**Kick-off: two-wheeled robot with wheels that change diameter**

Our mobility research group needs a small indoor robot to study how wheel size affects driving. It runs on two main wheels whose diameter changes steplessly while it drives, and on a trailing tail. The group and its partner labs need 10 robots a year.

What it has to do:

- Pass under a shelf 250 mm above the floor at its smallest, and offer a wheel of at least 320 mm at its largest.
- Change from one end of that range to the other within 3 s.
- Stay within 600 mm wide and 550 mm long at every wheel size.
- Weigh no more than 4 kg, since one person carries it.
- Drive at 0.5 m/s or more at any wheel size.
- Climb a 15° ramp, and cross a 20 mm door sill on its large wheels.
- Turn within a radius of 1.2 m, measured to the middle of the axle.
- Run for 30 minutes at full continuous load.

It takes the labs' own lithium packs: 11.1 V, 1300 mAh, 35 × 30 × 62 mm, with XT60 plugs. You choose how many. It is driven by radio and reports its tilt. One switch on the outside must cut every drive. The labs are dry, at 10 to 35 °C.

Wheels will get damaged in trials. A broken part of a wheel must be replaceable at the bench with hand tools, without opening the axle.

The maker is a small prototype workshop. It can't pay for production tooling; a simple tool, filled and closed by hand, is the most it will make, and only for a part needed in the hundreds. One technician assembles each robot.

## Design

## What the wheel has to carry

I size for the full 4 kg with nothing on the tail: 4 × 9.81 / 2 = 19.6 N per wheel. I choose diameters of 225 and 355 mm, a stroke of 65 mm in radius.

- Ramp: 4 × 9.81 × sin 15° × 0.178 m = 1.8 N m at both wheels together.
- Sill: 39.2 N × 82 mm = 3.2 N m for a moment, with both large wheels on its edge.

## Choosing a rim that grows, and a way to drive it

| Question | Option | Result |
|---|---|---|
| Rim | 8 telescopic feet | At 355 mm the axle bobs by 9.5 mm between feet. Rejected |
| | 16 telescopic feet | 16 sleeves of 12 mm need 192 mm round a hub that offers 154 mm. Rejected |
| | 8 spokes, with 8 free feet between them on links | Bobs by 1.5 mm. **Chosen** |
| Size change | A winch inside each wheel | Needs power across a turning joint. Rejected |
| | Springs open; a cord through the hollow axle closes | No wire turns. **Chosen** |
| Steering | Two drive motors | Turns on the spot, but adds a 364 g gearmotor and a second bridge. Rejected |
| | One drive motor, unequal wheels | Uses the two winches I already need. **Chosen** |

With one wheel smallest and the other largest, the turning radius is 167 × (177.5 + 112.5) / 65 = 745 mm, taken at the spoke planes. The leaning wheels stand on their tread edges. The worst pair of edges, 168 mm out on the large wheel and 271 mm on the small one, gives 1.03 m.

## One motion for sixteen feet

Two parallel links join each spoke's foot to the free foot beside it, so the rim zigzags. The pivots lean by 11.25°, half the angle between feet. All four pins of a parallelogram are then parallel and the ring has one motion. Links of 70 mm hold the free feet 42 to 63 mm outboard.

A spring and a latex band lie on each long diagonal. They pull with about 24 N on the small wheel, where the diagonal shortens by 0.062 mm per millimetre of radius: 16 × 24 × 0.062 = 24 N of opening force. On the large wheel it is about 52 N. The worst case is therefore the small wheel, 24 N against 19.6 N.

Each spoke has two 4 mm rods, 15 mm apart, in a sleeve. On the large wheel only 17 mm of rod is still guided. A load 42 mm outboard locks the rods at a friction of 17 / (2 × 42) = 0.20, so they are hard anodised, coated with PTFE, and run in drilled bores. Longer rods have no room: on the small wheel their inner ends stop 1 mm short of the hub core.

## Winding it small

Each wheel has a bus servo, rated at 0.8 N m. The cord winds on a drum of 10.5 mm radius, turns round a grooved bearing onto the axle line, and ends at a swivel. Behind the swivel a collector turns with the wheel and pulls sixteen strands, two per spoke.

- Holding: 52 N × 10.5 mm = 0.55 N m. Winding takes about 0.78 N m with friction, an estimate to be tested. In the groove of the spool's 54 mm disc, at a radius of 25 mm, the same pull would need 1.9 N m.
- Stroke: 65 / 10.5 = 6.2 rad, or 355°, so the drum winds the whole stroke in one turn.
- Servo peak: 3.8 N m / 10.5 mm = 362 N, against the swivel's 400 N. The guide bearing sees 2 × 362 × sin 55° = 593 N of its 670 N.

Each spool runs in its own bearing in a deck that butts on the centre frame, so the servo's output carries little of the cord's pull.

## Driving both wheels round an axle that must stay hollow

A through axle would block the cords. The motor drives the right wheel shaft by belt, 16 to 45 teeth. A second belt turns a 6 mm cross shaft 34.5 mm from the axle, inside the front tube, and a third drives the left wheel.

| Link in the drive | Needs | Has |
|---|---|---|
| Wheels, continuous | 1.8 N m | 2.3 N m |
| Wheels, peak | 3.2 N m | 3.6 N m |
| Motor belt at peak | 3.6 N m / 21.49 mm = 168 N | 180 N |
| Cross belt, left wheel climbing a step (2.5 N m, an estimate) | 2.5 N m / 17.2 mm = 145 N | 180 N |

Each hollow shaft runs in two 6805 bearings. A brace between motor cup and right housing holds the motor belt's centres apart. Screw-set idlers tension the cross belts. Set to 60 N, the motor belt's slack run would go limp at the peak: 60 − 168 / 2 = −24 N. It must be set between 84 and 96 N, where the tight run stays within 180 N.

## Pieces for ten robots a year

| Pieces | Material | Process and what it asks |
|---|---|---|
| Links, feet, sleeves, keys, hubs, collectors, housings, end plates, large pulleys, frame, brace, stand, side plates, deck, battery holder, switch box, fork | PETG | Filament printing; bearing seats bored, sliding and pivot holes drilled or reamed |
| Treads, 320 a year | Natural rubber | Pressed in a hand-filled mould with one flat half |
| Spools | Resin | Printed smooth for the cord; bearing journal turned |
| Spoke rods; front tube | Aluminium 7075-T6 | Drawn stock, turned and cross-drilled; flat milled on the tube |
| Wheel shafts, hub flanges | Aluminium 6061-T6 | Turned, then milled or drilled |
| Motor cup | Aluminium 6061-T6 | Milled from both ends; leads heat to the base plate |
| Base plate | Aluminium 6061-T6 | Laser-cut, flat |
| Cross shaft | Stainless steel 303 | Turned, with two flats in line |
| Rim springs | Spring steel | Close-wound, with a loop at each end |
| Idler rollers; tail sleeve | Acetal; brass | Turned |
| Control and switch boards | FR4 | Two layers |

I buy the gearmotor, servos, belts, small pulleys, bearings, swivels, ceramic eyelets, inertial module and a 4 inch omni wheel. Its rollers let the tail swing sideways without a castor.

## Power, and where the wires run

The motor takes 2.2 A and the servos 0.5 A each. One pack lasts 1.3 / 3.2 h = 24 minutes, so I fit two, for 49 minutes. Each has its own fuse and ideal diode, so neither charges the other. A rocker switch behind them cuts all drives. The control board carries the radio controller, the motor's bridge and the servos' bus. Every lead stays on the body; only cords enter the wheels.

## Building it and mending a wheel

1. Screw stand, frame, battery holder and motor cup to the base plate.
2. Add motor, servos, boards, deck, spools, switch box, packs and fork.
3. Clamp in the front tube. Add cross shaft, housings, shafts, belts and brace, and tension the belts.
4. Slide a collector into each shaft. Build each wheel on its hub, and fix it to its shaft with four radial screws.
5. Thread the cords. With the wheel open on its stops, draw each taut and clamp it under its screw.
6. Fit the tail wheel.

A wheel comes off by those four screws and its cords. Each sleeve is held by a hooked key with one screw.

## Check against the brief

| Target | Verdict |
|---|---|
| Under 250 mm | Met: 226 mm over the tread corners |
| Wheel of 320 mm | Met: 355 mm |
| Change in 3 s | Winding in met: 355° at 258°/s is 1.4 s, and about 1.7 s under load. The winch can stop at any size. Opening, and any change while driving, to be tested |
| 600 × 550 mm | Met: 542 mm wide on small wheels, about 565 mm when the robot leans on unequal ones; 480 mm long on large ones |
| 4 kg | To be weighed; estimate 3.0 kg |
| 0.5 m/s | Met: 0.61 m/s on small wheels |
| 15° ramp | Torque is enough forwards; grip to be tested. Missed backwards on large wheels: reverse is held to 1.3 N m so that the tail stays down. The controller therefore winds the wheels small before it backs up a ramp: 1.8 × 112.5 / 177.5 = 1.1 N m |
| 20 mm sill | Torque is enough forwards; grip to be tested. Missed backwards, where 1.3 N m is too little. Question to the group: is crossing it forwards enough? |
| 1.2 m turn | Met by geometry at 1.03 m; tread slip to be tested |
| 30 minutes | Met: 49 minutes from nominal capacity |
| 11.1 V packs, radio, tilt, stop switch | Met: two packs on XT60 plugs, radio controller, inertial module, one rocker switch |
| Dry, 10 to 35 °C | Not shown: the PETG round the motor has to be measured at full load in air of 35 °C |
| Bench repair | Met: two screws open a foot, one frees a sleeve's key, four free a wheel once its cords are undone, all outside the housings |

Weak spots, of which I accept the first and the last two; the others stay open:

- The robot can't turn on the spot.
- With the power cut, the springs can open the wheels, even under a shelf. They push with 52 N at most. On the small wheel they turn a dead servo back with only 24 N × 10.5 mm = 0.25 N m, which may not free a finger caught while winding in, so the controller lets the cord out as soon as a winch stalls. With the switch off it can't, so each winch must get a hand release that frees the cord without power.
- At 4 kg, spoke friction of about 4 N uses up nearly all the small wheel's opening margin. The rim springs must get stiffer, and the winch's torque be worked out again.
- On the large wheel, 0.3 mm of rod play lets a free foot's outer end rock by 0.3 / 17 × 83 = 1.5 mm. A load out there locks the rods at a friction of only 0.10, so a spoke may stick: the rods are allowed 0.12. The stroke must end sooner. At 340 mm the limit would be 24.5 / (2 × 87) = 0.14, and the turn 1.14 m.
- If the right wheel hangs free while the left one jams, the full 3.6 N m puts 209 N on a cross belt, above its 180 N. These belts and their pulleys must get wider: 9 × 209 / 180 = 10.5 mm at least.
- On large wheels the rear of the base plate clears the floor by only 40 mm, because the tail stays low.
- The cords are threaded by hand.

## Held still with the switch off

- Missed: the robot has no brake, so on a ramp it can roll into someone. The motor must get a spring-applied brake that holds more than the ramp's 1.8 N m at the wheels; whether the tail stays down when it grips has to be tested.

The brake costs weight and current. Its make, its place beside the motor's encoder and its supply from the control board have to be worked out. It isn't yet in the model that follows, and holds up the model's release.

design.py (build123d, millimetres) builds the pieces and their assembly, and ends with product, the parts list, where each made piece names the folder of its shop programs. Its other words: bodies: what moves as one, the first standing still; joins: how the copies of a body hold; joints: a tree, each at 0 in the pose drawn; stops: copies that meet at the end of a range; loops: pins that close a linkage; couples: gears, screws, belts and cables; rolls: how it runs on the floor; springs: their two ends; cables: drawn only; order: each copy with the way it comes from, and how far; show: about six seconds of the product at work; along: threaded on before the wire is fixed; yearly: how many are made in a year; spec: the ratings, loads, sizes and flows of such a product; drives: what moves each axis; harnesses: wires and cables with their ends, holds and runs, cut to length. Part 1 of 3:

FILE: design.py
"""Two-wheeled robot with variable-diameter wheels.

Springs on the diagonals of a ring of parallelograms open each wheel; a winch pulls it small by cords through its hollow shaft.
One motor turns both wheels, and the robot steers by the difference of their diameters.
"""
import math

from build123d import *


def sin(degrees):
    return math.sin(math.radians(degrees))


def cos(degrees):
    return math.cos(math.radians(degrees))


def polar(radius, degrees, centre=(0, 0)):
    return (centre[0] + radius * cos(degrees), centre[1] + radius * sin(degrees))


R_SMALL, R_LARGE, R_DRAWN = 112.5, 177.5, 165
TRACK = 334
WHEEL_TURN = {1: -6.5, -1: 13.5}
SPOKES = 8
STATIONS = 2 * SPOKES
STEP = 360 / STATIONS
TILT = STEP / 2  # all four pins of a parallelogram stand square to its side of the rim

# Fits in printed pieces, on the diameter
SLIDE, PUSH, SNUG, LEAD_IN = 0.3, 0.2, 0.1, 0.3
BONDED = 0.02  # play of a bearing in its bored seat
GRIP = 0.02  # by which a pin's hole is reamed small
INSERT_D, INSERT_L, INSERT_HOLE_L = 4, 5, 7.5
CLEAR = {2: 2.2, 2.2: 2.4, 2.5: 2.9, 2.9: 3.2, 3: 3.4, 4: 4.4}
PILOT = {2.2: 1.8, 2.9: 2.4, 4.8: 4}

# Tread station: x along the axle, z outward, z = 0 on the knobs
TREAD_L, TREAD_W, TREAD_WAIST, TREAD_END, TREAD_FLARE = 82, 23, 12, 7, 12
TREAD_T, KNOB, KNOB_H, KNOB_PITCH, KNOB_COLUMNS = 2, 2.8, 0.8, 4.3, 19
STATION_H, STATION_SPLIT = 16, 11
CAP_W, CAP_WAIST = 19, 12
WEB_W, POST_D = 8, 5.5
CAP_SCREW_X, CAP_SCREW_SINK = 27, 2  # a straight driver passes sleeve and hub
PIVOT_X, PIVOT_Y, PIVOT_Z = 35, 5, -9.2
PIVOT_D, ANCHOR_D, PIN_L = 3, 2, 12  # ISO 2338 pins, shut in between blind holes of cap and bar
PIVOT_DROP, ANCHOR_DROP, SOCKET_FLOOR = 5.9, 6.3, -2.9
ANCHOR_X, ANCHOR_BACK = 23, 2
LINK_L, LINK_W, LINK_H, LINK_EYE, LINK_BORE, LINK_PLAY = 70, 5, 7, 8, 3.1, 0.2
SPRING_D, SPRING_WIRE, SPRING_COILS, SPRING_TENSION, SPRING_Z = 4, 0.8, 125, 9.5, -1.5
BAND_T, BAND_H, BAND_Z = 1, 2.5, 0.8
CORD_EAR_Y, CORD_EAR_W, CORD_EAR_T, CORD_HOLE = 8.5, 6, 2, 1.6
CORD_POST = (14, 9)

# Spoke and hub
SLEEVE_W, SLEEVE_T, SLEEVE_CORNER = 30, 12, 2.5
SLEEVE_FOOT, SLEEVE_END = 24.5, R_SMALL - STATION_H
TENON_W, TENON_T, TENON_FOOT = 25.6, 7.6, 16
CRUSH_H, CRUSH_R, CRUSH_LEAD, CRUSH_PITCH = 0.25, 1, 1.5, (7, 4)  # ribs that fill the tenon's room in the hub, and give way where the prints come out tight
WEDGE_W, WEDGE_T, WEDGE_TOP, WEDGE_SCREW, FIN_T = SLEEVE_T - 2 * SLEEVE_CORNER, 1.7, 42, 38, 2
HOOK_X, HOOK_H = 18, 4
ROD_D, ROD_L, ROD_PITCH, ROD_TOP, ROD_CHAMFER = 4, 93, 15, -5, 0.4  # hard anodised and coated with PTFE, to slide in drilled bores at a friction of 0.12 at most
STOP_D, STOP_L, STOP_AT = 1.5, 18, 5.2  # cross pins: one ends the stroke, one locks the rods in their station
HUB_D, HUB_W, HUB_BORE, HUB_PCD, HUB_EDGE = 52, 42, 27, 40, 3
CORE_BORE = 22
EYELET_D, EYELET_BORE, EYELET_L, EYELET_HEAD, EYELET_HEAD_T = 3, 1.5, 15, 4.5, 1.5

# Axle: distances from the robot's middle
BEARING, SMALL_BEARING = (25, 37, 7, 28.8), (6, 13, 5, 8.2)  # 6805 and 686: bore, outside, width, over the inner ring
HOUSING_X, HOUSING_L, HOUSING_R, LOBE_R, NECK_L = 74, 40, 23.5, 14, 12
ROOM_X, ROOM_R, ROOM_LOBE_R, SHOULDER_D = 21, 18.6, 10.6, 34.4  # belt room
WINDOW_L, WINDOW_W, WINDOW_X, WINDOW_TURN = 26, 5, 21, 32
PLATE_T, PLATE_SPIGOT, PLATE_SCREW_R, PLATE_SCREW_TURNS = 9, 1.4, 21.1, (-78, 78, 180)
PLATE_X = HOUSING_X + HOUSING_L
SHAFT_X, SHAFT_D, SHAFT_BORE, SHAFT_NECK_D, SHAFT_STEP_D, SHAFT_STEP_L = 59, BEARING[0], 18, 30, 28, 1
KEY_W, KEY_DEPTH, END_FLOAT = 6, 2, 0.2
FLANGE_D, FLANGE_T, SPIGOT_D, SPIGOT_L, SHAFT_CHAMFER, BORE_CHAMFER = 48, 9, HUB_BORE - 0.05, 3, 0.5, 1
FLANGE_SCREW_TURNS, SUNK_HEAD, SUNK_BY = [3 * STEP + 90 * k for k in range(4)], 6.72, 0.3  # ISO 10642 M3
HUB_X = TRACK / 2 - HUB_W / 2
SHAFT_SHOULDER = PLATE_X + PLATE_T - SHAFT_X
KEYWAY_L = SHAFT_SHOULDER - BEARING[2]
SHAFT_FLANGE = HUB_X - FLANGE_T - SHAFT_X
SHAFT_L = HUB_X + SPIGOT_L - SHAFT_X
GROOVE_D, GROOVE_W, CIRCLIP_T = 23.9, 1.3, 1.2  # DIN 471
GROOVE_END = HOUSING_X - NECK_L - END_FLOAT - SHAFT_X

# Body: y aft of the axle and z above it, level on small wheels
TUBE_OFF, TUBE_TURN = 34.5, 170
TUBE = polar(TUBE_OFF, TUBE_TURN)
TUBE_D, TUBE_BORE, TUBE_L, TUBE_CHAMFER = 12, 7, 186, 0.4
TUBE_SCREW_XS, TUBE_SCREW_SEAT = (5, 78.5, 85), 11.5
TUBE_FLAT, SLIT, CLAMP_XS, CLAMP_REACH, CLAMP_SEAT, CLAMP_SEAT_W, CLAMP_DEPTH = 0.8, 1, (5, 78.5, 87.5), 9, 4.5, 5.9, 9
NOSE_W, NOSE_R, NECK_W, COLLAR_W, LUG_REACH = 46, 10.5, 28, 20, 18
BUMPER_X, BUMPER_L, BUMPER_D, BUMPER_BORE = -56, 19, 17, 11.5
CROSS_D, CROSS_L, CROSS_FLAT, CROSS_FLAT_L = SMALL_BEARING[0], 254, 0.5, 7  # runs inside the tube
CLIP_X, CLIP_GROOVE_D, CLIP_GROOVE_W, CLIP_T = PLATE_X + PLATE_T + END_FLOAT, 4, 0.8, 0.7  # DIN 6799
CROSS_SEAT_D, CROSS_SEAT_L, BUSH_D, BUSH_L = 5.98, 10, 8, 6
BUSH_PRESS, BUSH_PLAY = 0.06, 0.05  # a bush's bore closes by its press fit, and then keeps this play

# Belts 225-3MGT and 153-3MGT
BELT_PITCH, BELT_W, BELT_BACK, PITCH_LINE = 3, 9, 1.2, 0.38
MOTOR_TEETH, WHEEL_TEETH, SHAFT_TEETH, CROSS_TEETH = 16, 45, 36, 18
PULLEY_RIM, PULLEY_FACE, PULLEY_SCREW = 1.3, 10.2, 3.9
MOTOR_HUB_D, MOTOR_PULLEY_L, CROSS_HUB_D, CROSS_PULLEY_L = 18, 17.5, 12, 20.6  # stock pulleys for a 9 mm belt
PULLEY_END = PULLEY_RIM + PULLEY_FACE / 2  # from the belt's middle to the end without a hub
MOTOR_BELT_X, CROSS_BELT_X = 68.7, 102.4
CROSS_HUB_X = CROSS_BELT_X - PULLEY_END + CROSS_PULLEY_L
CROSS_FLAT_X = CROSS_HUB_X - PULLEY_SCREW
# A roller on the back of each cross belt's lower run; two set screws jack its pin inward and take up to 1.6 mm of belt
IDLER_D, IDLER_BORE, IDLER_L, IDLER_PIN_D, IDLER_PIN_L, JACK_X, JACK_L, BLISTER_R = 12, 3.1, BELT_W, 3, 20, 8.2, 8, 7.7
IDLER_TURN, IDLER_ALONG, IDLER_SET, IDLER_BACK = TUBE_TURN + 75.5, 18, 20.3, 23
IDLER = polar(IDLER_ALONG, IDLER_TURN - 90, polar(IDLER_SET, IDLER_TURN))
SPACER_D = 29
SHAFT_PULLEY_X = HOUSING_X + BEARING[2]

# Drive motor
MOTOR_OFF, MOTOR_TURN = 65.3, -37
MOTOR = polar(MOTOR_OFF, MOTOR_TURN)
MOTOR_D, MOTOR_L, MOTOR_X, MOTOR_PCD, MOTOR_PILOT, ENCODER_L = 36, 93, 55, 28, 22, 16
MOTOR_SCREW_TURN, MOTOR_SHIFT = 117, 1.2  # the motor slides so far each way along that line, to tension its belt
CUP_D, CUP_X, CUP_WALL, CUP_EDGE = 49, NECK_W / 2, 4, 0.5
CUP_BORE, CUP_FOOT_T, CUP_FOOT_L, CUP_BLEND, CUP_TAP = 44, 11, 28, 8.5, 7
CUP_FOOT_Y = (CUP_D - CUP_FOOT_T) / 2
CUP_SCREWS = [(x, MOTOR[0] + CUP_FOOT_Y) for x in (20, 36)]
VENT_R, VENT_W, VENT_ARC, VENT_TURNS = 19, 2.5, 32, [39 + 90 * k for k in range(4)]
CRADLE_X, CRADLE_R, CRADLE_FRONT, DECK_Z = -36, 23, 31, -12
CRADLE_BORE, CRADLE_VENT_XS, CRADLE_VENT = 39.5, (-20, -11, -2), (16, 5)  # air all round the motor
FENCE_XS, FENCE_YS, FENCE_HOLE_X = (CRADLE_X, 23), (21, 25), 18
BRACE_W, BRACE_LUG, BRACE_SEAT, BRACE_FRONT, BRACE_ON_CUP = 8, 5, 4.2, (25, 13), polar(20, 88)
BRACE_REAR = (MOTOR[0] + BRACE_ON_CUP[0], MOTOR[1] + BRACE_ON_CUP[1])

# Winches and cords
SPOOL_X, SPOOL_Y, SPOOL_D, SPOOL_H, SPOOL_FLOOR, SPOOL_PCD = 28, 113, 54, 12, 3.3, 22
WIND_R, DRUM_H, DRUM_FLANGE, DRUM_FLANGE_T = 10.5, 3, 27, 1  # the drum under the disc winds the stroke in one turn
DISC_RELIEF = 1.5  # the disc's underside rises to its rim, clear of the cord that climbs to the guide pulley
SPOOL_BEARING = (25, 32, 4, 27.4)  # 6705
CORD_Z = -(SPOOL_H + DRUM_H) / 2
WINCH_TOP = -SPOOL_H / 2 - DRUM_H - DRUM_FLANGE_T - END_FLOAT
WINCH_T, WINCH_FRONT, WINCH_BOSS_R, WINCH_GAP, RIB_W, RIB_H = 4.8, 56, 20, 22, 3, 1.8
WINCH_Z = WINCH_TOP - WINCH_T
DECK_SCREWS = [(x, 68) for x in (-29, 7)]
RIBS = [((side * x, y), (side * (SPOOL_X + dx), SPOOL_Y - WINCH_BOSS_R)) for side in (-1, 1) for x, y, dx in ((13, 63, 0), (35, 74, 6))]
SERVO_W, SERVO_L, SERVO_H, SERVO_AXIS = 28.5, 46.5, 34, 11.25
SERVO_HOLES, SERVO_HOLE_L = [(y, z) for z in (11, 23) for y in (-28, -4)], 3.2  # the lower two are used
SERVO_TOP_HOLES, SERVO_TOP_HOLE_L = [(x, -32) for x in (-11, 11)], 4
HORN_D, HORN_T, HORN_PCD = 20.5, 2, 16  # Robotis HN12-N101
HORN_Z = WINCH_Z + SLIDE + HORN_T
SERVO_Z = WINCH_Z - SERVO_H
CORD_D, STRAND_D = 0.8, 0.4
SPOOL_TURN = 135  # where the right cord is knotted, from +x
GUIDE_BORE, GUIDE_D, GUIDE_W, GUIDE_RACE = 5, 16, 5, 8.5  # V625ZZ
GUIDE_X, GUIDE_R, GUIDE_SCREW_D, GUIDE_SCREW_L, PEDESTAL_W, PEDESTAL_L = 9, 7.5, 4.8, 25, 32, 20
COLLECTOR_X, COLLECTOR_D, COLLECTOR_L, COLLECTOR_HEAD, COLLECTOR_PIN, STRAND_R = 38, 17.4, 28, 10, 5, 6.5
SWIVEL_L, SWIVEL_D = 21, 5
IMU_Y, IMU_W, IMU_L, IMU_SCREW_X, IMU_POST = 38, 34, 22, 13.5, 3
IMU_X = -4

# Tail
FLOOR_Z, BASE_T, BASE_FRONT, BASE_REAR, BASE_CORNER = -83, 3, 63, 222, 4
STAND_Y, STAND_L, STAND_WALL, STAND_RIM, TOE_H = 77, 56, 6, 2, 21
STAND_W = 2 * SPOOL_X + SERVO_W
SIDE_T, SIDE_H = 3.4, 59
BASE_W = STAND_W + 2 * SIDE_T
SIDE_COLUMNS = (15, 50)
SIDE_SCREWS = [(y, 16) for y in SIDE_COLUMNS]
SIDE_HOLES = [(y, z + 11 * k) for y, z in SIDE_SCREWS for k in (1, 2, 3)]
TOE_SCREWS = [(x, 70) for x in (-31, 7)]
STAND_SCREWS = [(x, 126) for x in (-36, 36)]
TUNNEL_X, TUNNEL_W, TUNNEL_H = -14, 22, 10  # way of the motor lead
PACK_W, PACK_L, PACK_H, PACK_X, PACK_YS = 35, 30, 62, 4, (3, 37)
HOLDER_Y, HOLDER_L, HOLDER_FLOOR, HOLDER_WALL, HOLDER_RIM, DIVIDER_H = 134, 72.5, 3, 5, 8, 56
HOLDER_SCREWS = [(-6, 158), (-6, 184)]
STRAP_Z, STRAP_W, STRAP_T = 18, 8, 1.2
BOARD_L, BOARD_H, BOARD_T, BOARD_INSET = 72, 68, 1.6, 4
BOARD_X, BOARD_Y, BOARD_Z = -19, 171, -42  # the controller's USB socket looks aft past the fork
BOARD_STEP = (21, -11)  # on the board x is up and y aft; behind the step it stays below the packs' tops
BOARD_OUTLINE = [(BOARD_STEP[0], BOARD_L / 2), (-BOARD_H / 2, BOARD_L / 2), (-BOARD_H / 2, -BOARD_L / 2), (BOARD_H / 2, -BOARD_L / 2),
                 (BOARD_H / 2, BOARD_STEP[1]), BOARD_STEP]
BOARD_HOLES = [tuple(v - math.copysign(BOARD_INSET, v) for v in corner) for corner in BOARD_OUTLINE[:4]]
BOARD_SOCKETS = {"J1": (-25, -15), "J2": (21.5, -21.5), "J3": (-1, 11), "J4": (-1, -4), "J5": (-1, 25)}
LEAD_WAY, LEAD_WAY_Z = (4.4, 7), FLOOR_Z + 6.5  # the power lead crosses in a groove of the fork's foot
TIES, TIE_GAP, TIE_HOLE_D = [(27, 211), (-30, 210)], 8, 4
BOX_X, BOX_Y, BOX_Z, BOX_T, BOX_L, BOX_H, BOX_WALL = 46, 199, -41, 15, 40, 26, 2
ROCKER_X, ROCKER_Y, ROCKER_CUT = 26, 6, (12.9, 19.2)
ROCKER_PANEL, LATCH_W, LATCH_ROOM = 1.2, 10, 0.9  # the panel of a 21 x 15 snap-in rocker, and room behind it for the two latches
BOX_SCREWS, BOX_SCREW_SEAT = [(-15.5, -9.1), (-6.5, -9.1)], 4.7
XT_W, XT_T, XT_PITCH, XT_L, XT_PLUG_L, XT_OUTLET_L, XT_CUP_D = 15.5, 8.2, 7.2, 12, 14, 8, 3.5  # XT60
XT_X, XT_Y, XT_Z = 4.3, 8.5, 8
SWITCH_L, SWITCH_H, SWITCH_STEP = 35, 15.6, (2.3, -5)  # on the switch board x is forward and y up; the step clears the box's screws
SWITCH_OUTLINE = [(SWITCH_L / 2, SWITCH_H / 2), (-SWITCH_L / 2, SWITCH_H / 2), (-SWITCH_L / 2, -SWITCH_H / 2), (SWITCH_STEP[0], -SWITCH_H / 2),
                  SWITCH_STEP, (SWITCH_L / 2, SWITCH_STEP[1])]
WIRE_D, WIRE_L, WIRE_Y, WIRE_Z = 1.2, 13, ROCKER_Y + 2, 2.5  # links from the switch board to the rocker's tabs
TAIL_Y, TAIL_D, TAIL_W, TAIL_BORE = 275, 101.6, 29.4, 8.2
TAIL_Z = TAIL_D / 2 - R_SMALL
ROLLERS, ROLLER_D, ROLLER_L, ROLLER_ROW, ROLLER_PIN = 12, 11, 16, 6.5, 3
ROLLER_R = TAIL_D / 2 - ROLLER_D / 2
FORK_GAP, FORK_T, FORK_R, FORK_TOP, FORK_FOOT = 30, 3.5, 58, 125, 14
FORK_SCREWS = [(x, 217) for x in (-12, 12)]
TAIL_SLEEVE_D, TAIL_SLEEVE_BORE = 8, 4.2
FLOOR_INSERTS = STAND_SCREWS + HOLDER_SCREWS + FORK_SCREWS
FLOOR_SCREWS = CUP_SCREWS + FLOOR_INSERTS
BASE_HOLES = {CLEAR[3]: TOE_SCREWS + FLOOR_SCREWS, TIE_HOLE_D: [(x, y + side * TIE_GAP / 2) for x, y in TIES for side in (-1, 1)]}


def half_gap(radius):
    """Half the distance between the pivots of two neighbouring stations."""
    return (radius + PIVOT_Z) * sin(TILT) - PIVOT_Y * cos(TILT)


def tip_radius(teeth):
    return teeth * BELT_PITCH / math.tau - PITCH_LINE


def link_turn(radius):
    return math.degrees(math.asin(2 * half_gap(radius) / LINK_L))


LINK_TURN = link_turn(R_DRAWN)
OUTBOARD = LINK_L * cos(LINK_TURN)
DIAGONAL = Vector(OUTBOARD + 2 * ANCHOR_X, 2 * (half_gap(R_DRAWN) + ANCHOR_BACK))
SPRING_L = DIAGONAL.length + ANCHOR_D + SPRING_WIRE
PITCH = math.degrees(math.asin((R_DRAWN - TAIL_D / 2) / math.hypot(TAIL_Y, TAIL_Z)) + math.atan2(TAIL_Z, TAIL_Y))


# ---------------------------------------------------------------- features that many pieces share

def at_x(x):
    return Plane.YZ.offset(x)


def at_z(z):
    return Plane.XY.offset(z)


def turned(*profile):
    """A (radius, z) profile revolved about z."""
    with BuildPart() as part:
        with BuildSketch(Plane.XZ):
            Polygon(*profile, align=None)
        revolve(axis=Axis.Z)
    return part.part


def ring(outside, bore, length, edge=0):
    with BuildPart() as part:
        with BuildSketch():
            Circle(outside / 2)
            Circle(bore / 2, mode=Mode.SUBTRACT)
        extrude(amount=length)
        if edge:
            chamfer(part.edges().filter_by(GeomType.CIRCLE), edge)
    return part.part


def holes(plane, spots, d, depth, lead=LEAD_IN):
    """Holes with a chamfered mouth, into the plane; a negative depth goes along its normal."""
    mouth = [(d / 2 + lead, 0), (d / 2, -math.copysign(lead, depth))] if lead else [(d / 2, 0)]
    drill = turned((0, 0), *mouth, (d / 2, -depth), (0, -depth))
    add([plane * Pos(*spot) * drill for spot in spots], mode=Mode.SUBTRACT)


def bosses(plane, spots, d, height):
    with BuildSketch(plane) as sketch:
        with Locations(*spots):
            Circle(d / 2)
    extrude(sketch.sketch, amount=height)


def block(xs, ys, zs, corner=0, mode=Mode.ADD):
    """A pad or pocket between two values of x, y and z, with its upright corners rounded."""
    with BuildSketch(at_z(zs[0])) as sketch:
        with Locations((sum(xs) / 2, sum(ys) / 2)):
            Rectangle(xs[1] - xs[0], ys[1] - ys[0])
        if corner:
            fillet(sketch.vertices(), corner)
    extrude(sketch.sketch, amount=zs[1] - zs[0], mode=mode)


def wrap(r_near, r_far, distance, turn=0):
    """The outline round two circles, the second at that distance and angle from the first."""
    far, lean = polar(distance, turn), math.degrees(math.acos((r_near - r_far) / distance))
    with BuildSketch() as sketch:
        with BuildLine():
            near_arc = CenterArc((0, 0), r_near, turn + lean, 360 - 2 * lean)
            far_arc = CenterArc(far, r_far, turn - lean, 2 * lean)
            Line(near_arc @ 1, far_arc @ 0)
            Line(far_arc @ 1, near_arc @ 0)
        make_face()
    return sketch.sketch


def dog_bone(width, waist):
    end, knee, flank = TREAD_L / 2, TREAD_L / 2 - TREAD_END, TREAD_L / 2 - TREAD_END - TREAD_FLARE
    quarter = [(end, width / 2), (knee, width / 2), (flank, waist / 2)]
    half = quarter + [(-x, y) for x, y in reversed(quarter)]
    with BuildSketch() as sketch:
        Polygon(*half, *[(-x, -y) for x, y in half], align=None)
        fillet([v for v in sketch.vertices() if abs(v.X) > knee + 1], 1.5)
    return sketch.sketch


def pulley_teeth(teeth):
    with BuildSketch() as sketch:
        Circle(tip_radius(teeth))
        with PolarLocations(tip_radius(teeth), teeth):
            SlotOverall(2.5, 1.8, mode=Mode.SUBTRACT)
    return sketch.sketch


def keyed_bore(length):
    """A bore for the wheel shaft with a key, whose leading end is pointed."""
    holes(at_z(length), CENTRE, SHAFT_D + PUSH, length)
    with BuildSketch(at_x(SHAFT_D / 2 - KEY_DEPTH + PUSH)) as key:
        Rectangle(KEY_W - PUSH, length - LEAD_IN, align=(Align.CENTER, Align.MIN))
        chamfer(key.vertices().group_by(Axis.Y)[-1], 1)
    extrude(key.sketch, amount=KEY_DEPTH)


def tube_clamp(xs, locating_xs, clamping_xs):
    """A D-shaped socket for the front tube, slit in front. Screws from above locate the tube, screws from below draw the slit shut."""
    y, z = TUBE
    radius, above, below = (TUBE_D + SNUG) / 2, [(x, y) for x in locating_xs], [(x, y - CLAMP_REACH) for x in clamping_xs]
    with BuildSketch(at_x(xs[0])) as socket:
        with Locations(TUBE):
            Circle(radius)
        with Locations((y, z - radius)):
            Rectangle(TUBE_D, 2 * TUBE_FLAT, mode=Mode.SUBTRACT)
        with Locations((y - LOBE_R, z)):
            Rectangle(2 * LOBE_R, SLIT)
    extrude(socket.sketch, amount=xs[1] - xs[0], mode=Mode.SUBTRACT)
    holes(at_z(z), above, CLEAR[2.5], -LOBE_R, lead=0)
    holes(at_z(z + TUBE_SCREW_SEAT), above, 5.2, -LOBE_R, lead=0)
    holes(at_z(z), below, PILOT[2.9], -CLAMP_DEPTH, lead=0)
    holes(at_z(z), below, CLEAR[2.9], LOBE_R, lead=0)
    with BuildSketch(at_z(z - CLAMP_SEAT)) as seats:  # the heads' seats are open to the front
        for x, head_y in below:
            SlotCenterPoint((x, y - LOBE_R), (x, head_y), CLAMP_SEAT_W)
    extrude(seats.sketch, amount=-LOBE_R, mode=Mode.SUBTRACT)


def tube_mouth(x, side):
    holes(at_x(x), [TUBE], TUBE_D - 2 * TUBE_FLAT, 2 * side, lead=TUBE_FLAT + 0.5)


def web_outline():
    """Where bar and cap meet: round the rods and round both screws."""
    with BuildSketch() as sketch:
        SlotCenterToCenter(ROD_PITCH, WEB_W)
        with Locations(*CAP_SCREWS):
            Circle(POST_D / 2)
    return sketch.sketch


def jaw_z(y, side):
    """Height of the tilted face above (1) or below (-1) the links."""
    return PIVOT_Z + (side * JAW - (abs(y) - PIVOT_Y) * sin(TILT)) / cos(TILT)


def radial(turn, radius, z=0):
    """The plane that touches a cylinder about z at that angle."""
    return Plane(origin=(*polar(radius, turn), z), x_dir=(0, 0, 1), z_dir=(*polar(1, turn), 0))


def idler_plane(x, out):
    """Along the cross belt's lower run, so far out from the axle."""
    return Plane(origin=(x, *polar(out - IDLER_SET, IDLER_TURN, IDLER)), x_dir=(1, 0, 0), z_dir=(0, *polar(1, IDLER_TURN)))


def switch_plane(x, y=0, z=0):
    return Plane(origin=(x, y, z), x_dir=(0, -1, 0), z_dir=(-1, 0, 0))


PIN_SEATS = [(Rot(0, 0, turn) * Pos(0, PIVOT_Y, PIVOT_Z) * Rot(-TILT, 0, 0) * Pos(end * x, -back, 0), d, drop) for turn in (0, 180) for end in (-1, 1)
             for x, back, d, drop in ((PIVOT_X, 0, PIVOT_D, PIVOT_DROP), (ANCHOR_X, ANCHOR_BACK, ANCHOR_D, ANCHOR_DROP))]
JAW = LINK_H / 2 + LINK_PLAY
JACKS = [(-JACK_X, 0), (JACK_X, 0)]
CENTRE = [(0, 0)]
ROD_SPOTS = [(-ROD_PITCH / 2, 0), (ROD_PITCH / 2, 0)]
CAP_SCREWS = [(-CAP_SCREW_X, 0), (CAP_SCREW_X, 0)]
HUB_SCREWS = [polar(HUB_PCD / 2, STEP + 90 * k) for k in range(4)]
MOTOR_SCREWS = [polar(MOTOR_PCD / 2, MOTOR_SCREW_TURN + 90 * k) for k in range(4)]
HORN_HOLES = [polar(HORN_PCD / 2, 45 * k) for k in range(8)]
SPOOL_SPOTS = [(side * SPOOL_X, SPOOL_Y) for side in (1, -1)]
SERVO_TOP_SCREWS = [(x + dx, y + dy) for x, y in SPOOL_SPOTS for dx, dy in SERVO_TOP_HOLES]


# ---------------------------------------------------------------- rim

def make_tread():
    columns = [KNOB_PITCH * (k - KNOB_COLUMNS // 2) for k in range(KNOB_COLUMNS)]
    knobs = [(x, KNOB_PITCH * row) for x in columns for row in range(-2, 3) if abs(row) < 2 or abs(x) > TREAD_L / 2 - 2 * KNOB_PITCH]
    with BuildPart() as tread:
        extrude(at_z(-TREAD_T) * dog_bone(TREAD_W, TREAD_WAIST), amount=TREAD_T - KNOB_H)
        with BuildSketch(at_z(-KNOB_H)):
            with Locations(*knobs):
                Rectangle(KNOB, KNOB)
        extrude(amount=KNOB_H, taper=15)
    return tread.part


def make_tread_bar():
    edge, groove = TREAD_W / 2, STOP_D + PUSH
    with BuildPart() as bar:
        with BuildSketch(Plane.YZ):
            Polygon((-edge, jaw_z(edge, 1)), (0, jaw_z(0, 1)), (edge, jaw_z(edge, 1)), (edge, -TREAD_T), (-edge, -TREAD_T), align=None)
        extrude(amount=TREAD_L / 2, both=True)
        extrude(dog_bone(TREAD_W, TREAD_WAIST), amount=-STATION_H, mode=Mode.INTERSECT)
        extrude(at_z(-TREAD_T) * web_outline(), amount=TREAD_T - STATION_SPLIT)
        holes(at_z(-STATION_SPLIT), ROD_SPOTS, ROD_D + SNUG, -STATION_SPLIT - ROD_TOP)
        holes(at_z(-STATION_SPLIT), CAP_SCREWS, PILOT[2.2], -7.6)
        block((-ROD_PITCH / 2, ROD_PITCH / 2), (-groove / 2, groove / 2), (-STATION_SPLIT, groove - STATION_SPLIT), mode=Mode.SUBTRACT)
        for seat, d, drop in PIN_SEATS:  # upright slots span the slanted pins, so that the bar lifts off with its tread
            mouth, tip = (seat * Pos(0, 0, z) for z in (JAW, PIN_L - drop))
            with BuildSketch(at_z(SOCKET_FLOOR)):
                with Locations((tip.position.X, (mouth.position.Y + tip.position.Y) / 2)):
                    SlotCenterToCenter((PIN_L - drop - JAW) * sin(TILT), d + SNUG, rotation=90)
            extrude(amount=PIVOT_Z - SOCKET_FLOOR, mode=Mode.SUBTRACT)
            holes(Plane(mouth), CENTRE, d - LEAD_IN, -1, lead=2 * LEAD_IN)
    return bar.part


def make_station_cap():
    edge = TREAD_W / 2
    with BuildPart() as cap:
        with BuildSketch(Plane.YZ):
            Polygon((-edge, -STATION_H), (edge, -STATION_H), (edge, jaw_z(edge, -1)), (0, jaw_z(0, -1)), (-edge, jaw_z(edge, -1)), align=None)
        extrude(amount=TREAD_L / 2, both=True)
        extrude(dog_bone(CAP_W, CAP_WAIST), amount=-STATION_H, mode=Mode.INTERSECT)
        extrude(at_z(-STATION_H) * web_outline(), amount=STATION_H - STATION_SPLIT)
        holes(at_z(-STATION_H), CAP_SCREWS, CLEAR[2.2], -STATION_H, lead=0)
        holes(at_z(-STATION_H), CAP_SCREWS, 4.5, -CAP_SCREW_SINK, lead=0)
        for seat, d, drop in PIN_SEATS:
            holes(Plane(seat).offset(-JAW), CENTRE, d - GRIP, drop - JAW)
    return cap.part


def make_spoke_cap():
    with BuildPart() as cap:
        add(make_station_cap())
        with BuildSketch(at_z(-STATION_H)):  # the spoke's line is knotted in one ear, and led through the other to the screw on the post
            SlotCenterToCenter(2 * CORD_EAR_Y, CORD_EAR_W, rotation=90)
            SlotCenterPoint((CORD_POST[0], CAP_WAIST / 2), CORD_POST, CORD_EAR_W)
        extrude(amount=CORD_EAR_T)
        bosses(at_z(-STATION_H), [CORD_POST], POST_D, STATION_H + PIVOT_Z)
        holes(at_z(PIVOT_Z), [CORD_POST], PILOT[2.2], STATION_H, lead=0)
        holes(at_z(-STATION_H), [(0, -CORD_EAR_Y), (0, CORD_EAR_Y)], CORD_HOLE, -STATION_H)
        holes(at_z(-STATION_H), ROD_SPOTS, ROD_D + SNUG, -STATION_H)
    return cap.part


def make_link():
    eyes = [(0, 0), (LINK_L, 0)]
    with BuildPart() as link:
        with BuildSketch(Plane.YZ) as section:
            Rectangle(LINK_W, LINK_H)
            chamfer(section.vertices(), 0.8)
        extrude(amount=LINK_L)
        bosses(at_z(-LINK_H / 2), eyes, LINK_EYE, LINK_H)
        holes(at_z(LINK_H / 2), eyes, LINK_BORE, LINK_H)
    return link.part


def make_rim_spring():
    bore, loop = SPRING_D - 2 * SPRING_WIRE, (SPRING_WIRE + ANCHOR_D + PUSH) / 2
    with BuildPart() as spring:
        add(ring(SPRING_D, bore, SPRING_L))
        holes(Plane.XZ.offset(SPRING_D), [(0, loop), (0, SPRING_L - loop)], ANCHOR_D + PUSH, 2 * SPRING_D, lead=0)
    return spring.part


def make_rim_band():
    with BuildPart() as band:
        with BuildSketch():
            with Locations((DIAGONAL.length / 2, 0)):
                SlotCenterToCenter(DIAGONAL.length, ANCHOR_D + 2 * BAND_T)
                SlotCenterToCenter(DIAGONAL.length, ANCHOR_D, mode=Mode.SUBTRACT)
        extrude(amount=BAND_H)
    return band.part


# ---------------------------------------------------------------- spokes and hub

def make_spoke_rod():
    with BuildPart() as rod:
        bosses(Plane.XY, CENTRE, ROD_D, ROD_L)
        chamfer(rod.edges().filter_by(GeomType.CIRCLE), ROD_CHAMFER)
        holes(at_x(ROD_D), [(0, STOP_AT), (0, ROD_L - STOP_AT)], STOP_D + SNUG, 2 * ROD_D, lead=0)
    return rod.part


def make_spoke_sleeve():
    """z is the distance from the wheel's axis."""
    slot_end, sunk = R_LARGE + ROD_TOP - ROD_L + STOP_AT + STOP_D / 2, CRUSH_R - CRUSH_H
    crush_rib = turned((0, TENON_FOOT + LEAD_IN), (CRUSH_R / 2, TENON_FOOT + LEAD_IN), (CRUSH_R, TENON_FOOT + CRUSH_LEAD),
                       (CRUSH_R, SLEEVE_FOOT), (0, SLEEVE_FOOT))
    with BuildPart() as sleeve:
        with BuildSketch(at_z(SLEEVE_FOOT)) as section:
            Rectangle(SLEEVE_W, SLEEVE_T)
            chamfer(section.vertices(), SLEEVE_CORNER)
        extrude(amount=SLEEVE_END - SLEEVE_FOOT)
        block((-TENON_W / 2, TENON_W / 2), (-TENON_T / 2, TENON_T / 2), (TENON_FOOT, SLEEVE_FOOT))
        chamfer(sleeve.edges().group_by(Axis.Z)[0] + sleeve.edges().group_by(Axis.Z)[-1], 0.5)
        with GridLocations(CRUSH_PITCH[0], TENON_T - 2 * sunk, 4, 2):
            add(crush_rib)
        with GridLocations(TENON_W - 2 * sunk, CRUSH_PITCH[1], 2, 2):
            add(crush_rib)
        holes(at_x(SLEEVE_W / 2), [(0, WEDGE_SCREW)], PILOT[2.2], (SLEEVE_W - ROD_PITCH) / 2, lead=0)
        holes(at_z(SLEEVE_END), ROD_SPOTS, ROD_D + SLIDE, SLEEVE_END)
        block((-ROD_PITCH / 2, ROD_PITCH / 2), (-1, 1), (TENON_FOOT, slot_end), mode=Mode.SUBTRACT)
    return sleeve.part


def make_spoke_key():
    """Screwed to the sleeve's outboard edge; its fin hooks under a bridge of the hub."""
    inner, outer, rim, hook = SLEEVE_W / 2, HUB_W / 2, HUB_D / 2, TENON_FOOT + HOOK_H
    with BuildPart() as key:
        with BuildSketch(Plane.XZ):
            Polygon((inner, rim), (outer, rim), (outer, rim + 2), (inner + WEDGE_T, WEDGE_TOP), (inner, WEDGE_TOP), align=None)
        extrude(amount=WEDGE_W / 2, both=True)
        with BuildSketch(Plane.XZ):
            Polygon((inner, TENON_FOOT + PUSH), (outer, TENON_FOOT + PUSH), (outer, rim), (HOOK_X, rim), (HOOK_X, hook), (inner + 0.5, hook),
                    (inner, hook - 0.5), align=None)
        extrude(amount=FIN_T / 2, both=True)
        holes(at_x(outer), [(0, WEDGE_SCREW)], CLEAR[2.2], outer - inner, lead=0)
        holes(at_x(outer), [(0, WEDGE_SCREW)], 4.5, outer - inner - WEDGE_T, lead=0)
    return key.part


def make_hub():
    """z along the axle, outboard, from the plane of the spokes."""
    with BuildPart() as hub:
        bosses(at_z(-HUB_W / 2), CENTRE, HUB_D, HUB_W)
        fillet(hub.edges().sort_by(Axis.Z)[-1], HUB_EDGE)
        with BuildSketch():
            with PolarLocations(HUB_D / 2 + 4.5, SPOKES):
                Circle(5.8)
        extrude(amount=HUB_W / 2, both=True, mode=Mode.SUBTRACT)
        holes(at_z(-HUB_W / 2), CENTRE, HUB_BORE + PUSH, -HUB_W, lead=0.5)
        for k in range(SPOKES):
            spoke = radial(2 * STEP * k, 0)
            with BuildSketch(spoke.offset(SLEEVE_FOOT)):
                Rectangle(SLEEVE_W + SLIDE, SLEEVE_T + SLIDE)
            with BuildSketch(spoke.offset(TENON_FOOT)):
                Rectangle(TENON_W + 2 * CRUSH_H, TENON_T + 2 * CRUSH_H)
                with Locations((HOOK_X - PUSH, 0)):
                    Rectangle(HUB_W, FIN_T + PUSH, align=(Align.MIN, Align.CENTER))
            extrude(amount=HUB_D / 4, mode=Mode.SUBTRACT)
            with BuildSketch(spoke.offset(TENON_FOOT)):
                Rectangle(HUB_W, FIN_T + PUSH, align=(Align.MIN, Align.CENTER))
            extrude(amount=HOOK_H, mode=Mode.SUBTRACT)
            holes(spoke.offset(TENON_FOOT), ROD_SPOTS, ROD_D + 2 * SLIDE, TENON_FOOT / 2, lead=0)
            holes(radial(STEP * (2 * k + 1), 0), CENTRE, EYELET_D + PUSH, -HUB_D, lead=0)
        holes(at_z(-HUB_W / 2), HUB_SCREWS, INSERT_D, -INSERT_HOLE_L, lead=0)
    return hub.part


def make_hub_core():
    with BuildPart() as core:
        with Locations((0, 0, SPIGOT_L + 0.5 - HUB_W / 2)):
            add(ring(HUB_BORE, CORE_BORE, HUB_W - SPIGOT_L - 0.5, 0.5))
        for k in range(SPOKES):
            holes(radial(STEP * (2 * k + 1), 0), CENTRE, EYELET_D + SNUG, -HUB_BORE, lead=0)
    return core.part


def make_eyelet():
    bore, shank, head = EYELET_BORE / 2, EYELET_D / 2, EYELET_HEAD / 2
    with BuildPart() as eyelet:
        with BuildSketch(Plane.XZ) as section:
            Polygon((bore, -EYELET_HEAD_T), (head, -EYELET_HEAD_T), (head, 0), (shank, 0), (shank, EYELET_L), (bore, EYELET_L), align=None)
            fillet(section.vertices().group_by(Axis.X)[0].sort_by(Axis.Y)[0], 1.3)
            fillet(section.vertices().group_by(Axis.X)[0].sort_by(Axis.Y)[-1], 0.6)
        revolve(axis=Axis.Z)
    return eyelet.part


def make_hub_flange():
    """Stays on the wheel; four radial screws hold it on the shaft."""
    with BuildPart() as flange:
        add(ring(FLANGE_D, HUB_BORE, FLANGE_T, SHAFT_CHAMFER))
        holes(at_z(FLANGE_T), HUB_SCREWS, CLEAR[3], FLANGE_T, lead=0)
        for turn in FLANGE_SCREW_TURNS:
            holes(radial(turn, FLANGE_D / 2 + SUNK_BY, FLANGE_T / 2), CENTRE, CLEAR[3], FLANGE_D / 2, lead=(SUNK_HEAD - CLEAR[3]) / 2 + 2 * SUNK_BY)
    return flange.part


# ---------------------------------------------------------------- axle

def make_wheel_shaft():
    seat, step, neck, spigot, bore = SHAFT_D / 2, SHAFT_STEP_D / 2, SHAFT_NECK_D / 2, SPIGOT_D / 2, SHAFT_BORE / 2
    step_end, edge, mouth = SHAFT_SHOULDER + SHAFT_STEP_L, SHAFT_CHAMFER, BORE_CHAMFER
    with BuildPart() as shaft:
        with BuildSketch(Plane.XZ):
            Polygon((bore + mouth, 0), (seat - edge, 0), (seat, edge), (seat, GROOVE_END - GROOVE_W), (GROOVE_D / 2, GROOVE_END - GROOVE_W),
                    (GROOVE_D / 2, GROOVE_END), (seat, GROOVE_END), (seat, SHAFT_SHOULDER), (step, SHAFT_SHOULDER), (step, step_end), (neck, step_end),
                    (neck, SHAFT_FLANGE), (spigot, SHAFT_FLANGE), (spigot, SHAFT_L - edge), (spigot - edge, SHAFT_L), (bore + mouth, SHAFT_L),
                    (bore, SHAFT_L - mouth), (bore, mouth), align=None)
        revolve(axis=Axis.Z)
        with BuildSketch(at_x(seat - KEY_DEPTH)):
            SlotCenterToCenter(2 * KEYWAY_L, KEY_W, rotation=90)
        extrude(amount=2 * KEY_DEPTH, mode=Mode.SUBTRACT)
        for turn in FLANGE_SCREW_TURNS:
            holes(radial(turn, 0, SHAFT_FLANGE + FLANGE_T / 2), CENTRE, 3, -SPIGOT_D, lead=0)  # M3
    return shaft.part


def housing(neck):
    """x outboard from the face where the tube goes in; the barrel reaches inboard by neck."""
    socket, belt_x = TUBE_L / 2 - HOUSING_X, CROSS_BELT_X - HOUSING_X
    parked, jack = polar(IDLER_BACK - IDLER_SET, IDLER_TURN, IDLER), idler_plane(belt_x, IDLER_BACK)
    with BuildPart() as part:
        extrude(Plane.YZ * wrap(HOUSING_R, LOBE_R, TUBE_OFF, TUBE_TURN), amount=HOUSING_L)
        if neck:
            bosses(Plane.YZ, CENTRE, 2 * HOUSING_R - 1, -neck)
        chamfer(part.edges().group_by(Axis.X)[0], 1)
        with Locations(Plane.YZ * Pos(*parked)):  # blister over the idler
            add(turned((0, socket - 1.5 * BLISTER_R), (BLISTER_R, socket - 2), (BLISTER_R, HOUSING_L), (0, HOUSING_L)))
        extrude(at_x(ROOM_X) * wrap(ROOM_R, ROOM_LOBE_R, TUBE_OFF, TUBE_TURN), amount=HOUSING_L, mode=Mode.SUBTRACT)
        for d, length in ((IDLER_D + 2 * SLIDE, IDLER_L), (IDLER_PIN_D + PUSH, IDLER_PIN_L)):
            with BuildSketch(at_x(belt_x)):
                SlotCenterPoint(polar(-IDLER_D / 2, IDLER_TURN, parked), parked, d)
            extrude(amount=length / 2 + SLIDE, both=True, mode=Mode.SUBTRACT)
        holes(jack, JACKS, INSERT_D, -BLISTER_R, lead=0)
        holes(at_x(-neck), CENTRE, BEARING[1] + BONDED, -BEARING[2], lead=0.5)
        holes(at_x(-neck), CENTRE, SHOULDER_D, -HOUSING_L)
        tube_clamp((0, socket), *[[x - HOUSING_X for x in xs[1:]] for xs in (TUBE_SCREW_XS, CLAMP_XS)])
        tube_mouth(0, -1)
        with BuildSketch(at_x(socket)):  # frees the lower jaw, and slants away from the jack screw's insert
            with Locations(TUBE):
                Polygon((4, 0), (-2 * LOBE_R, 0), (-2 * LOBE_R, -2 * LOBE_R), (-2, -2 * LOBE_R), align=None)
        extrude(amount=-SLIT, mode=Mode.SUBTRACT)
        holes(Plane.YZ, [TUBE], CROSS_D + 1, -HOUSING_L)
        with BuildSketch(Plane(Rot(WINDOW_TURN, 0, 0) * Pos(WINDOW_X, 0, 0))):  # window on the belt
            SlotOverall(WINDOW_L, WINDOW_W)
        with BuildSketch(Plane(Pos(HOUSING_L, *TUBE) * Rot(90, 0, 0)).offset(ROOM_LOBE_R - 1)):  # way in for the set screw's key
            SlotOverall(2 * (HOUSING_L - socket + 2), WINDOW_W - 1)
        extrude(amount=HOUSING_L, mode=Mode.SUBTRACT)
        holes(at_x(HOUSING_L), [polar(PLATE_SCREW_R, TUBE_TURN + turn) for turn in PLATE_SCREW_TURNS], PILOT[2.2], 9, lead=0)
    return part.part


def make_right_housing():
    with BuildPart() as part:
        add(housing(0))
        with BuildSketch(Plane.YZ):  # lug for the belt brace
            SlotCenterPoint(Vector(BRACE_FRONT) * 0.92, BRACE_FRONT, BRACE_W)
        extrude(amount=BRACE_LUG)
        holes(at_x(BRACE_LUG), [BRACE_FRONT], CLEAR[2.9], BRACE_LUG, lead=0)
    return part.part


def make_left_housing():
    with BuildPart() as part:
        add(housing(NECK_L))
        mirror(about=Plane.YZ, mode=Mode.REPLACE)
    return part.part


def make_end_plate():
    """z outboard, x toward the cross shaft."""
    with BuildPart() as plate:
        extrude(wrap(HOUSING_R, LOBE_R, TUBE_OFF), amount=PLATE_T)
        extrude(wrap(ROOM_R - PUSH / 2, ROOM_LOBE_R - PUSH / 2, TUBE_OFF), amount=-PLATE_SPIGOT)
        chamfer(plate.edges().group_by(Axis.Z)[0] + plate.edges().group_by(Axis.Z)[-1], LEAD_IN)
        holes(at_z(PLATE_T), CENTRE, BEARING[1] + BONDED, BEARING[2])
        holes(at_z(PLATE_T), CENTRE, SHOULDER_D - 1, 2 * PLATE_T)
        holes(at_z(PLATE_T), [(TUBE_OFF, 0)], SMALL_BEARING[1] + BONDED, SMALL_BEARING[2])
        holes(at_z(PLATE_T), [(TUBE_OFF, 0)], SMALL_BEARING[1] - 2, 2 * PLATE_T)
        holes(at_z(CROSS_HUB_X - PLATE_X + 0.4), [(TUBE_OFF, 0)], CROSS_HUB_D + 3, PLATE_T, lead=0)  # room for the pulley's hub
        block((TUBE_OFF, 2 * TUBE_OFF), (-LOBE_R, LOBE_R), (-PLATE_SPIGOT, 0), mode=Mode.SUBTRACT)  # and for its set screw and the key
        block((TUBE_OFF, 2 * TUBE_OFF), (-WINDOW_W, WINDOW_W), (0, 0.6), mode=Mode.SUBTRACT)
        holes(at_z(PLATE_T), [polar(PLATE_SCREW_R, turn) for turn in PLATE_SCREW_TURNS], CLEAR[2.2], PLATE_T, lead=0)
    return plate.part


def make_wheel_pulley():
    with BuildPart() as pulley:
        bosses(Plane.XY, CENTRE, 45.5, 1.5)
        extrude(pulley_teeth(WHEEL_TEETH), amount=NECK_L - 0.8)
        bosses(Plane.XY, CENTRE, SPACER_D, NECK_L)
        keyed_bore(NECK_L)
    return pulley.part


def make_shaft_pulley():
    length = HOUSING_L + PLATE_T - 2 * BEARING[2] - END_FLOAT
    start = CROSS_BELT_X - SHAFT_PULLEY_X - BELT_W / 2 - 0.5
    with BuildPart() as pulley:
        bosses(Plane.XY, CENTRE, SPACER_D, length)
        add(turned((0, start - 4), (SPACER_D / 2, start - 4), (tip_radius(SHAFT_TEETH), start - 0.8), (tip_radius(SHAFT_TEETH), start), (0, start)))
        extrude(at_z(start) * pulley_teeth(SHAFT_TEETH), amount=BELT_W + 1)
        keyed_bore(length)
    return pulley.part


def make_shaft_spacer():
    return ring(SPACER_D, SHAFT_D + PUSH, NECK_L, LEAD_IN)


def make_idler_roller():
    return ring(IDLER_D, IDLER_BORE, IDLER_L, SHAFT_CHAMFER)


def make_front_tube():
    with BuildPart() as tube:
        with Locations((0, 0, -TUBE_L / 2)):
            add(ring(TUBE_D, TUBE_BORE, TUBE_L, TUBE_CHAMFER))
        holes(at_x(TUBE_D / 2), [(0, side * x) for x in TUBE_SCREW_XS for side in (-1, 1)], 2.5, TUBE_D / 2, lead=0)  # M2.5
        for side in (-1, 1):
            holes(at_z(side * TUBE_L / 2), CENTRE, BUSH_D, side * BUSH_L, lead=TUBE_CHAMFER)
        block((-TUBE_D, TUBE_FLAT - TUBE_D / 2), (-TUBE_D, TUBE_D), (-TUBE_L, TUBE_L), mode=Mode.SUBTRACT)  # one flat clocks frame and housings
    return tube.part


def make_cross_shaft():
    with BuildPart() as shaft:
        bosses(Plane.XY, CENTRE, CROSS_D, CROSS_L / 2 - CROSS_SEAT_L)
        bosses(Plane.XY, CENTRE, CROSS_SEAT_D, CROSS_L / 2)
        chamfer(shaft.edges().sort_by(Axis.Z)[-1], 0.5)
        with Locations((0, 0, CLIP_X)):
            add(ring(2 * CROSS_D, CLIP_GROOVE_D, CLIP_GROOVE_W), mode=Mode.SUBTRACT)
        block((CROSS_D / 2 - CROSS_FLAT, CROSS_D), (-CROSS_D, CROSS_D), (CROSS_FLAT_X - CROSS_FLAT_L / 2, CROSS_FLAT_X + CROSS_FLAT_L / 2), mode=Mode.SUBTRACT)
        mirror(about=Plane.XY)
    return shaft.part

# ---------------------------------------------------------------- body

def make_centre_frame():
    """About the middle of the axle line."""
    seat, rear = FLOOR_Z + TOE_H, STAND_Y - SLIDE
    guides = [(side * GUIDE_X, GUIDE_R) for side in (-1, 1)]
    posts = [(IMU_X + side * IMU_SCREW_X, IMU_Y) for side in (-1, 1)]
    with BuildPart() as frame:
        with BuildSketch(at_x(CRADLE_X)):  # cradle round the motor, with the step that the winch deck butts on
            with Locations(MOTOR):
                Circle(CRADLE_R)
            Polygon((CRADLE_FRONT, DECK_Z), (CRADLE_FRONT, MOTOR[1]), (MOTOR[0], seat), (rear, seat), (rear, WINCH_Z), (WINCH_FRONT, WINCH_Z),
                    (WINCH_FRONT, DECK_Z), align=None)
        extrude(amount=CUP_X - CRADLE_X)
        with BuildSketch(Plane.YZ):  # neck under the cords
            Polygon((-41, 0), (-22, -21), (33, -32), (33, DECK_Z), (-14, DECK_Z), (-27, 8), align=None)
        extrude(amount=NECK_W / 2, both=True)
        block((CRADLE_X, CUP_X), (FENCE_YS[0], CRADLE_FRONT), (WINCH_Z, DECK_Z))
        with BuildSketch(Plane.XZ.offset(-FENCE_YS[1])):  # fence before the inertial board, notched for the cords
            Polygon((FENCE_XS[0], WINCH_Z), (FENCE_XS[1], WINCH_Z), (FENCE_XS[1], 0), (FENCE_XS[0], 0), align=None)
            RectangleRounded(NECK_W - 2, 8, 2, mode=Mode.SUBTRACT)
            with Locations((-FENCE_HOLE_X, DECK_Z / 2), (FENCE_HOLE_X, DECK_Z / 2)):
                Circle(2.5, mode=Mode.SUBTRACT)
            with Locations((FENCE_XS[0] + 7.5, DECK_Z / 2)):
                RectangleRounded(11, 8.5, 1, mode=Mode.SUBTRACT)
        extrude(amount=FENCE_YS[1] - FENCE_YS[0])
        bosses(at_x(-NOSE_W / 2), [TUBE], 2 * NOSE_R, NOSE_W)
        bosses(at_x(-COLLAR_W / 2), [TUBE], 2 * LOBE_R, COLLAR_W)
        block((-COLLAR_W / 2, COLLAR_W / 2), (TUBE[0] - LUG_REACH, TUBE[0]), (TUBE[1] - CLAMP_SEAT, TUBE[1] + CLAMP_SEAT), 3)
        block((-PEDESTAL_W / 2, PEDESTAL_W / 2), (GUIDE_R - PEDESTAL_L / 2, GUIDE_R + PEDESTAL_L / 2), (DECK_Z, -GUIDE_W / 2 - 0.45), 3)
        bosses(at_z(DECK_Z), guides, GUIDE_RACE - PUSH, -DECK_Z - GUIDE_W / 2)
        bosses(at_z(DECK_Z), posts, POST_D, IMU_POST)
        holes(at_x(CRADLE_X), [MOTOR], CRADLE_BORE, CRADLE_X - CUP_X, lead=0.8)
        for turn in (10, 250):  # vents below and behind
            with BuildSketch(Plane(origin=(0, *MOTOR), x_dir=(1, 0, 0), z_dir=(0, *polar(1, turn)))):
                with Locations(*[(x, 0) for x in CRADLE_VENT_XS]):
                    SlotOverall(*CRADLE_VENT, rotation=90)
        extrude(amount=2 * CRADLE_R, mode=Mode.SUBTRACT)
        tube_clamp((-NOSE_W / 2, NOSE_W / 2), *[(-xs[0], xs[0]) for xs in (TUBE_SCREW_XS, CLAMP_XS)])
        tube_mouth(NOSE_W / 2, 1)
        holes(at_z(-GUIDE_W / 2), guides, PILOT[GUIDE_SCREW_D], GUIDE_SCREW_L - GUIDE_W + 1, lead=0)
        holes(at_z(DECK_Z + IMU_POST), posts, PILOT[2.2], 9.5, lead=0)
        holes(at_z(seat), TOE_SCREWS, INSERT_D, -INSERT_HOLE_L, lead=0)
        holes(at_z(WINCH_Z), DECK_SCREWS, INSERT_D, INSERT_HOLE_L, lead=0)
    return frame.part


def cup_outline():
    rear, floor = CUP_D / 2, FLOOR_Z - MOTOR[1]
    with BuildSketch() as sketch:
        Circle(CUP_D / 2)
        Polygon((rear, 0), (rear - CUP_FOOT_T, 0), (rear - CUP_FOOT_T, floor), (rear, floor), align=None)
        fillet(sketch.vertices().sort_by_distance((0, -rear, 0))[0], CUP_BLEND)
    return sketch.sketch


def make_motor_cup():
    """About the motor's axis, x outboard from the motor's face. It bears the belt's pull and leads the motor's heat into the base plate."""
    length = MOTOR_X - CUP_X
    with BuildPart() as cup:
        bosses(at_x(-length), CENTRE, CUP_D, length + CUP_WALL)
        chamfer(cup.edges().sort_by(Axis.X)[-1], CUP_EDGE)
        extrude(at_x(-length) * cup_outline(), amount=CUP_FOOT_L)
        holes(at_x(-length), CENTRE, CUP_BORE, -length, lead=CUP_EDGE)
        with BuildSketch(Plane.YZ):
            SlotCenterToCenter(2 * MOTOR_SHIFT, MOTOR_PILOT + PUSH, rotation=MOTOR_SCREW_TURN)
            with Locations(*MOTOR_SCREWS):
                SlotCenterToCenter(2 * MOTOR_SHIFT, CLEAR[3], rotation=MOTOR_SCREW_TURN)
            for turn in VENT_TURNS:
                with BuildLine(mode=Mode.PRIVATE) as vent:
                    CenterArc((0, 0), VENT_R, turn, VENT_ARC)
                SlotArc(vent.line.edge(), VENT_W)
        extrude(amount=CUP_WALL, mode=Mode.SUBTRACT)
        holes(at_x(CUP_WALL), [BRACE_ON_CUP], 3, CUP_WALL, lead=0)  # M3
        holes(at_z(FLOOR_Z - MOTOR[1]), [(x - MOTOR_X, CUP_FOOT_Y) for x, _ in CUP_SCREWS], 3, -CUP_TAP, lead=0)  # M3
        holes(at_z(FLOOR_Z - MOTOR[1]), [(x - MOTOR_X, CUP_FOOT_Y) for x, _ in CUP_SCREWS], 2.5, -CUP_TAP - 1.5, lead=0)
    return cup.part


def make_belt_brace():
    """Holds the motor and the axle apart against the belt's pull, and covers its upper run."""
    width = HOUSING_X - MOTOR_X - CUP_WALL
    rear = Vector(BRACE_REAR) - Vector(BRACE_FRONT)
    with BuildPart() as brace:
        with BuildSketch(Plane.YZ):
            SlotCenterPoint(rear / 2, rear, BRACE_W)
        extrude(amount=-width)
        holes(Plane.YZ, CENTRE, PILOT[2.9], 10, lead=0)
        holes(Plane.YZ, [rear], CLEAR[3], width, lead=0)
        holes(Plane.YZ, [rear], BRACE_W + 1, width - BRACE_SEAT, lead=0)
    return brace.part


def make_servo_stand():
    """About the middle of its front lower edge."""
    half, top, toe, pocket = STAND_W / 2, SERVO_Z - FLOOR_Z, BASE_FRONT - STAND_Y, SERVO_W / 2 + PUSH
    with BuildPart() as stand:
        block((-half, half), (0, STAND_L), (0, top + STAND_RIM))
        for x, y in SPOOL_SPOTS:  # a pocket for each servo
            block((x - pocket, x + pocket), (0, y - STAND_Y + SERVO_AXIS + PUSH), (top, top + STAND_RIM), mode=Mode.SUBTRACT)
        block((-half + 2 * STAND_WALL, half - 2 * STAND_WALL), (STAND_WALL - 1, STAND_L - STAND_WALL), (0, top + STAND_RIM), 4, Mode.SUBTRACT)
        with BuildSketch(Plane.YZ):
            with Locations((sum(SIDE_COLUMNS) / 2, top / 2)):
                RegularPolygon(12, 6, rotation=90)
        extrude(amount=half, both=True, mode=Mode.SUBTRACT)
        block((-half, CUP_X - SLIDE), (toe, 0), (0, TOE_H))
        for side in (-1, 1):
            holes(at_x(side * half), SIDE_SCREWS, INSERT_D, side * INSERT_HOLE_L, lead=0)
        block((TUNNEL_X - TUNNEL_W / 2, TUNNEL_X + TUNNEL_W / 2), (toe, STAND_WALL), (0, TUNNEL_H), mode=Mode.SUBTRACT)
        block((-half + 2 * STAND_WALL, -half + 2 * STAND_WALL + TUNNEL_W), (STAND_L / 2, STAND_L), (0, 2 * TUNNEL_H), mode=Mode.SUBTRACT)
        holes(Plane.XY, [(x, y - STAND_Y) for x, y in TOE_SCREWS], CLEAR[3], -TOE_H)
        holes(Plane.XY, [(x, y - STAND_Y) for x, y in STAND_SCREWS], INSERT_D, -INSERT_HOLE_L, lead=0)
    return stand.part


def make_side_plate():
    toe = BASE_FRONT - STAND_Y
    with BuildPart() as plate:
        with BuildSketch(Plane.YZ) as outline:
            Polygon((toe, 0), (STAND_L, 0), (STAND_L, SIDE_H), (toe, SIDE_H), align=None)
            with Locations((MOTOR[0] - STAND_Y, MOTOR[1] - FLOOR_Z)):
                Circle(CUP_D / 2 + 2, mode=Mode.SUBTRACT)
            fillet(outline.vertices().filter_by(lambda v: v.Y > SIDE_H - 1 or v.X < toe + 1), 2)
        extrude(amount=SIDE_T / 2, both=True)
        holes(at_x(SIDE_T / 2), SIDE_SCREWS, CLEAR[3], SIDE_T, lead=0)
        holes(at_x(SIDE_T / 2), SIDE_HOLES, 2.5, SIDE_T, lead=0)
        holes(at_x(SIDE_T / 2), [(SPOOL_Y - STAND_Y + y, SERVO_Z - FLOOR_Z + z) for y, z in SERVO_HOLES[:2]], CLEAR[2.5], SIDE_T, lead=0)
    return plate.part
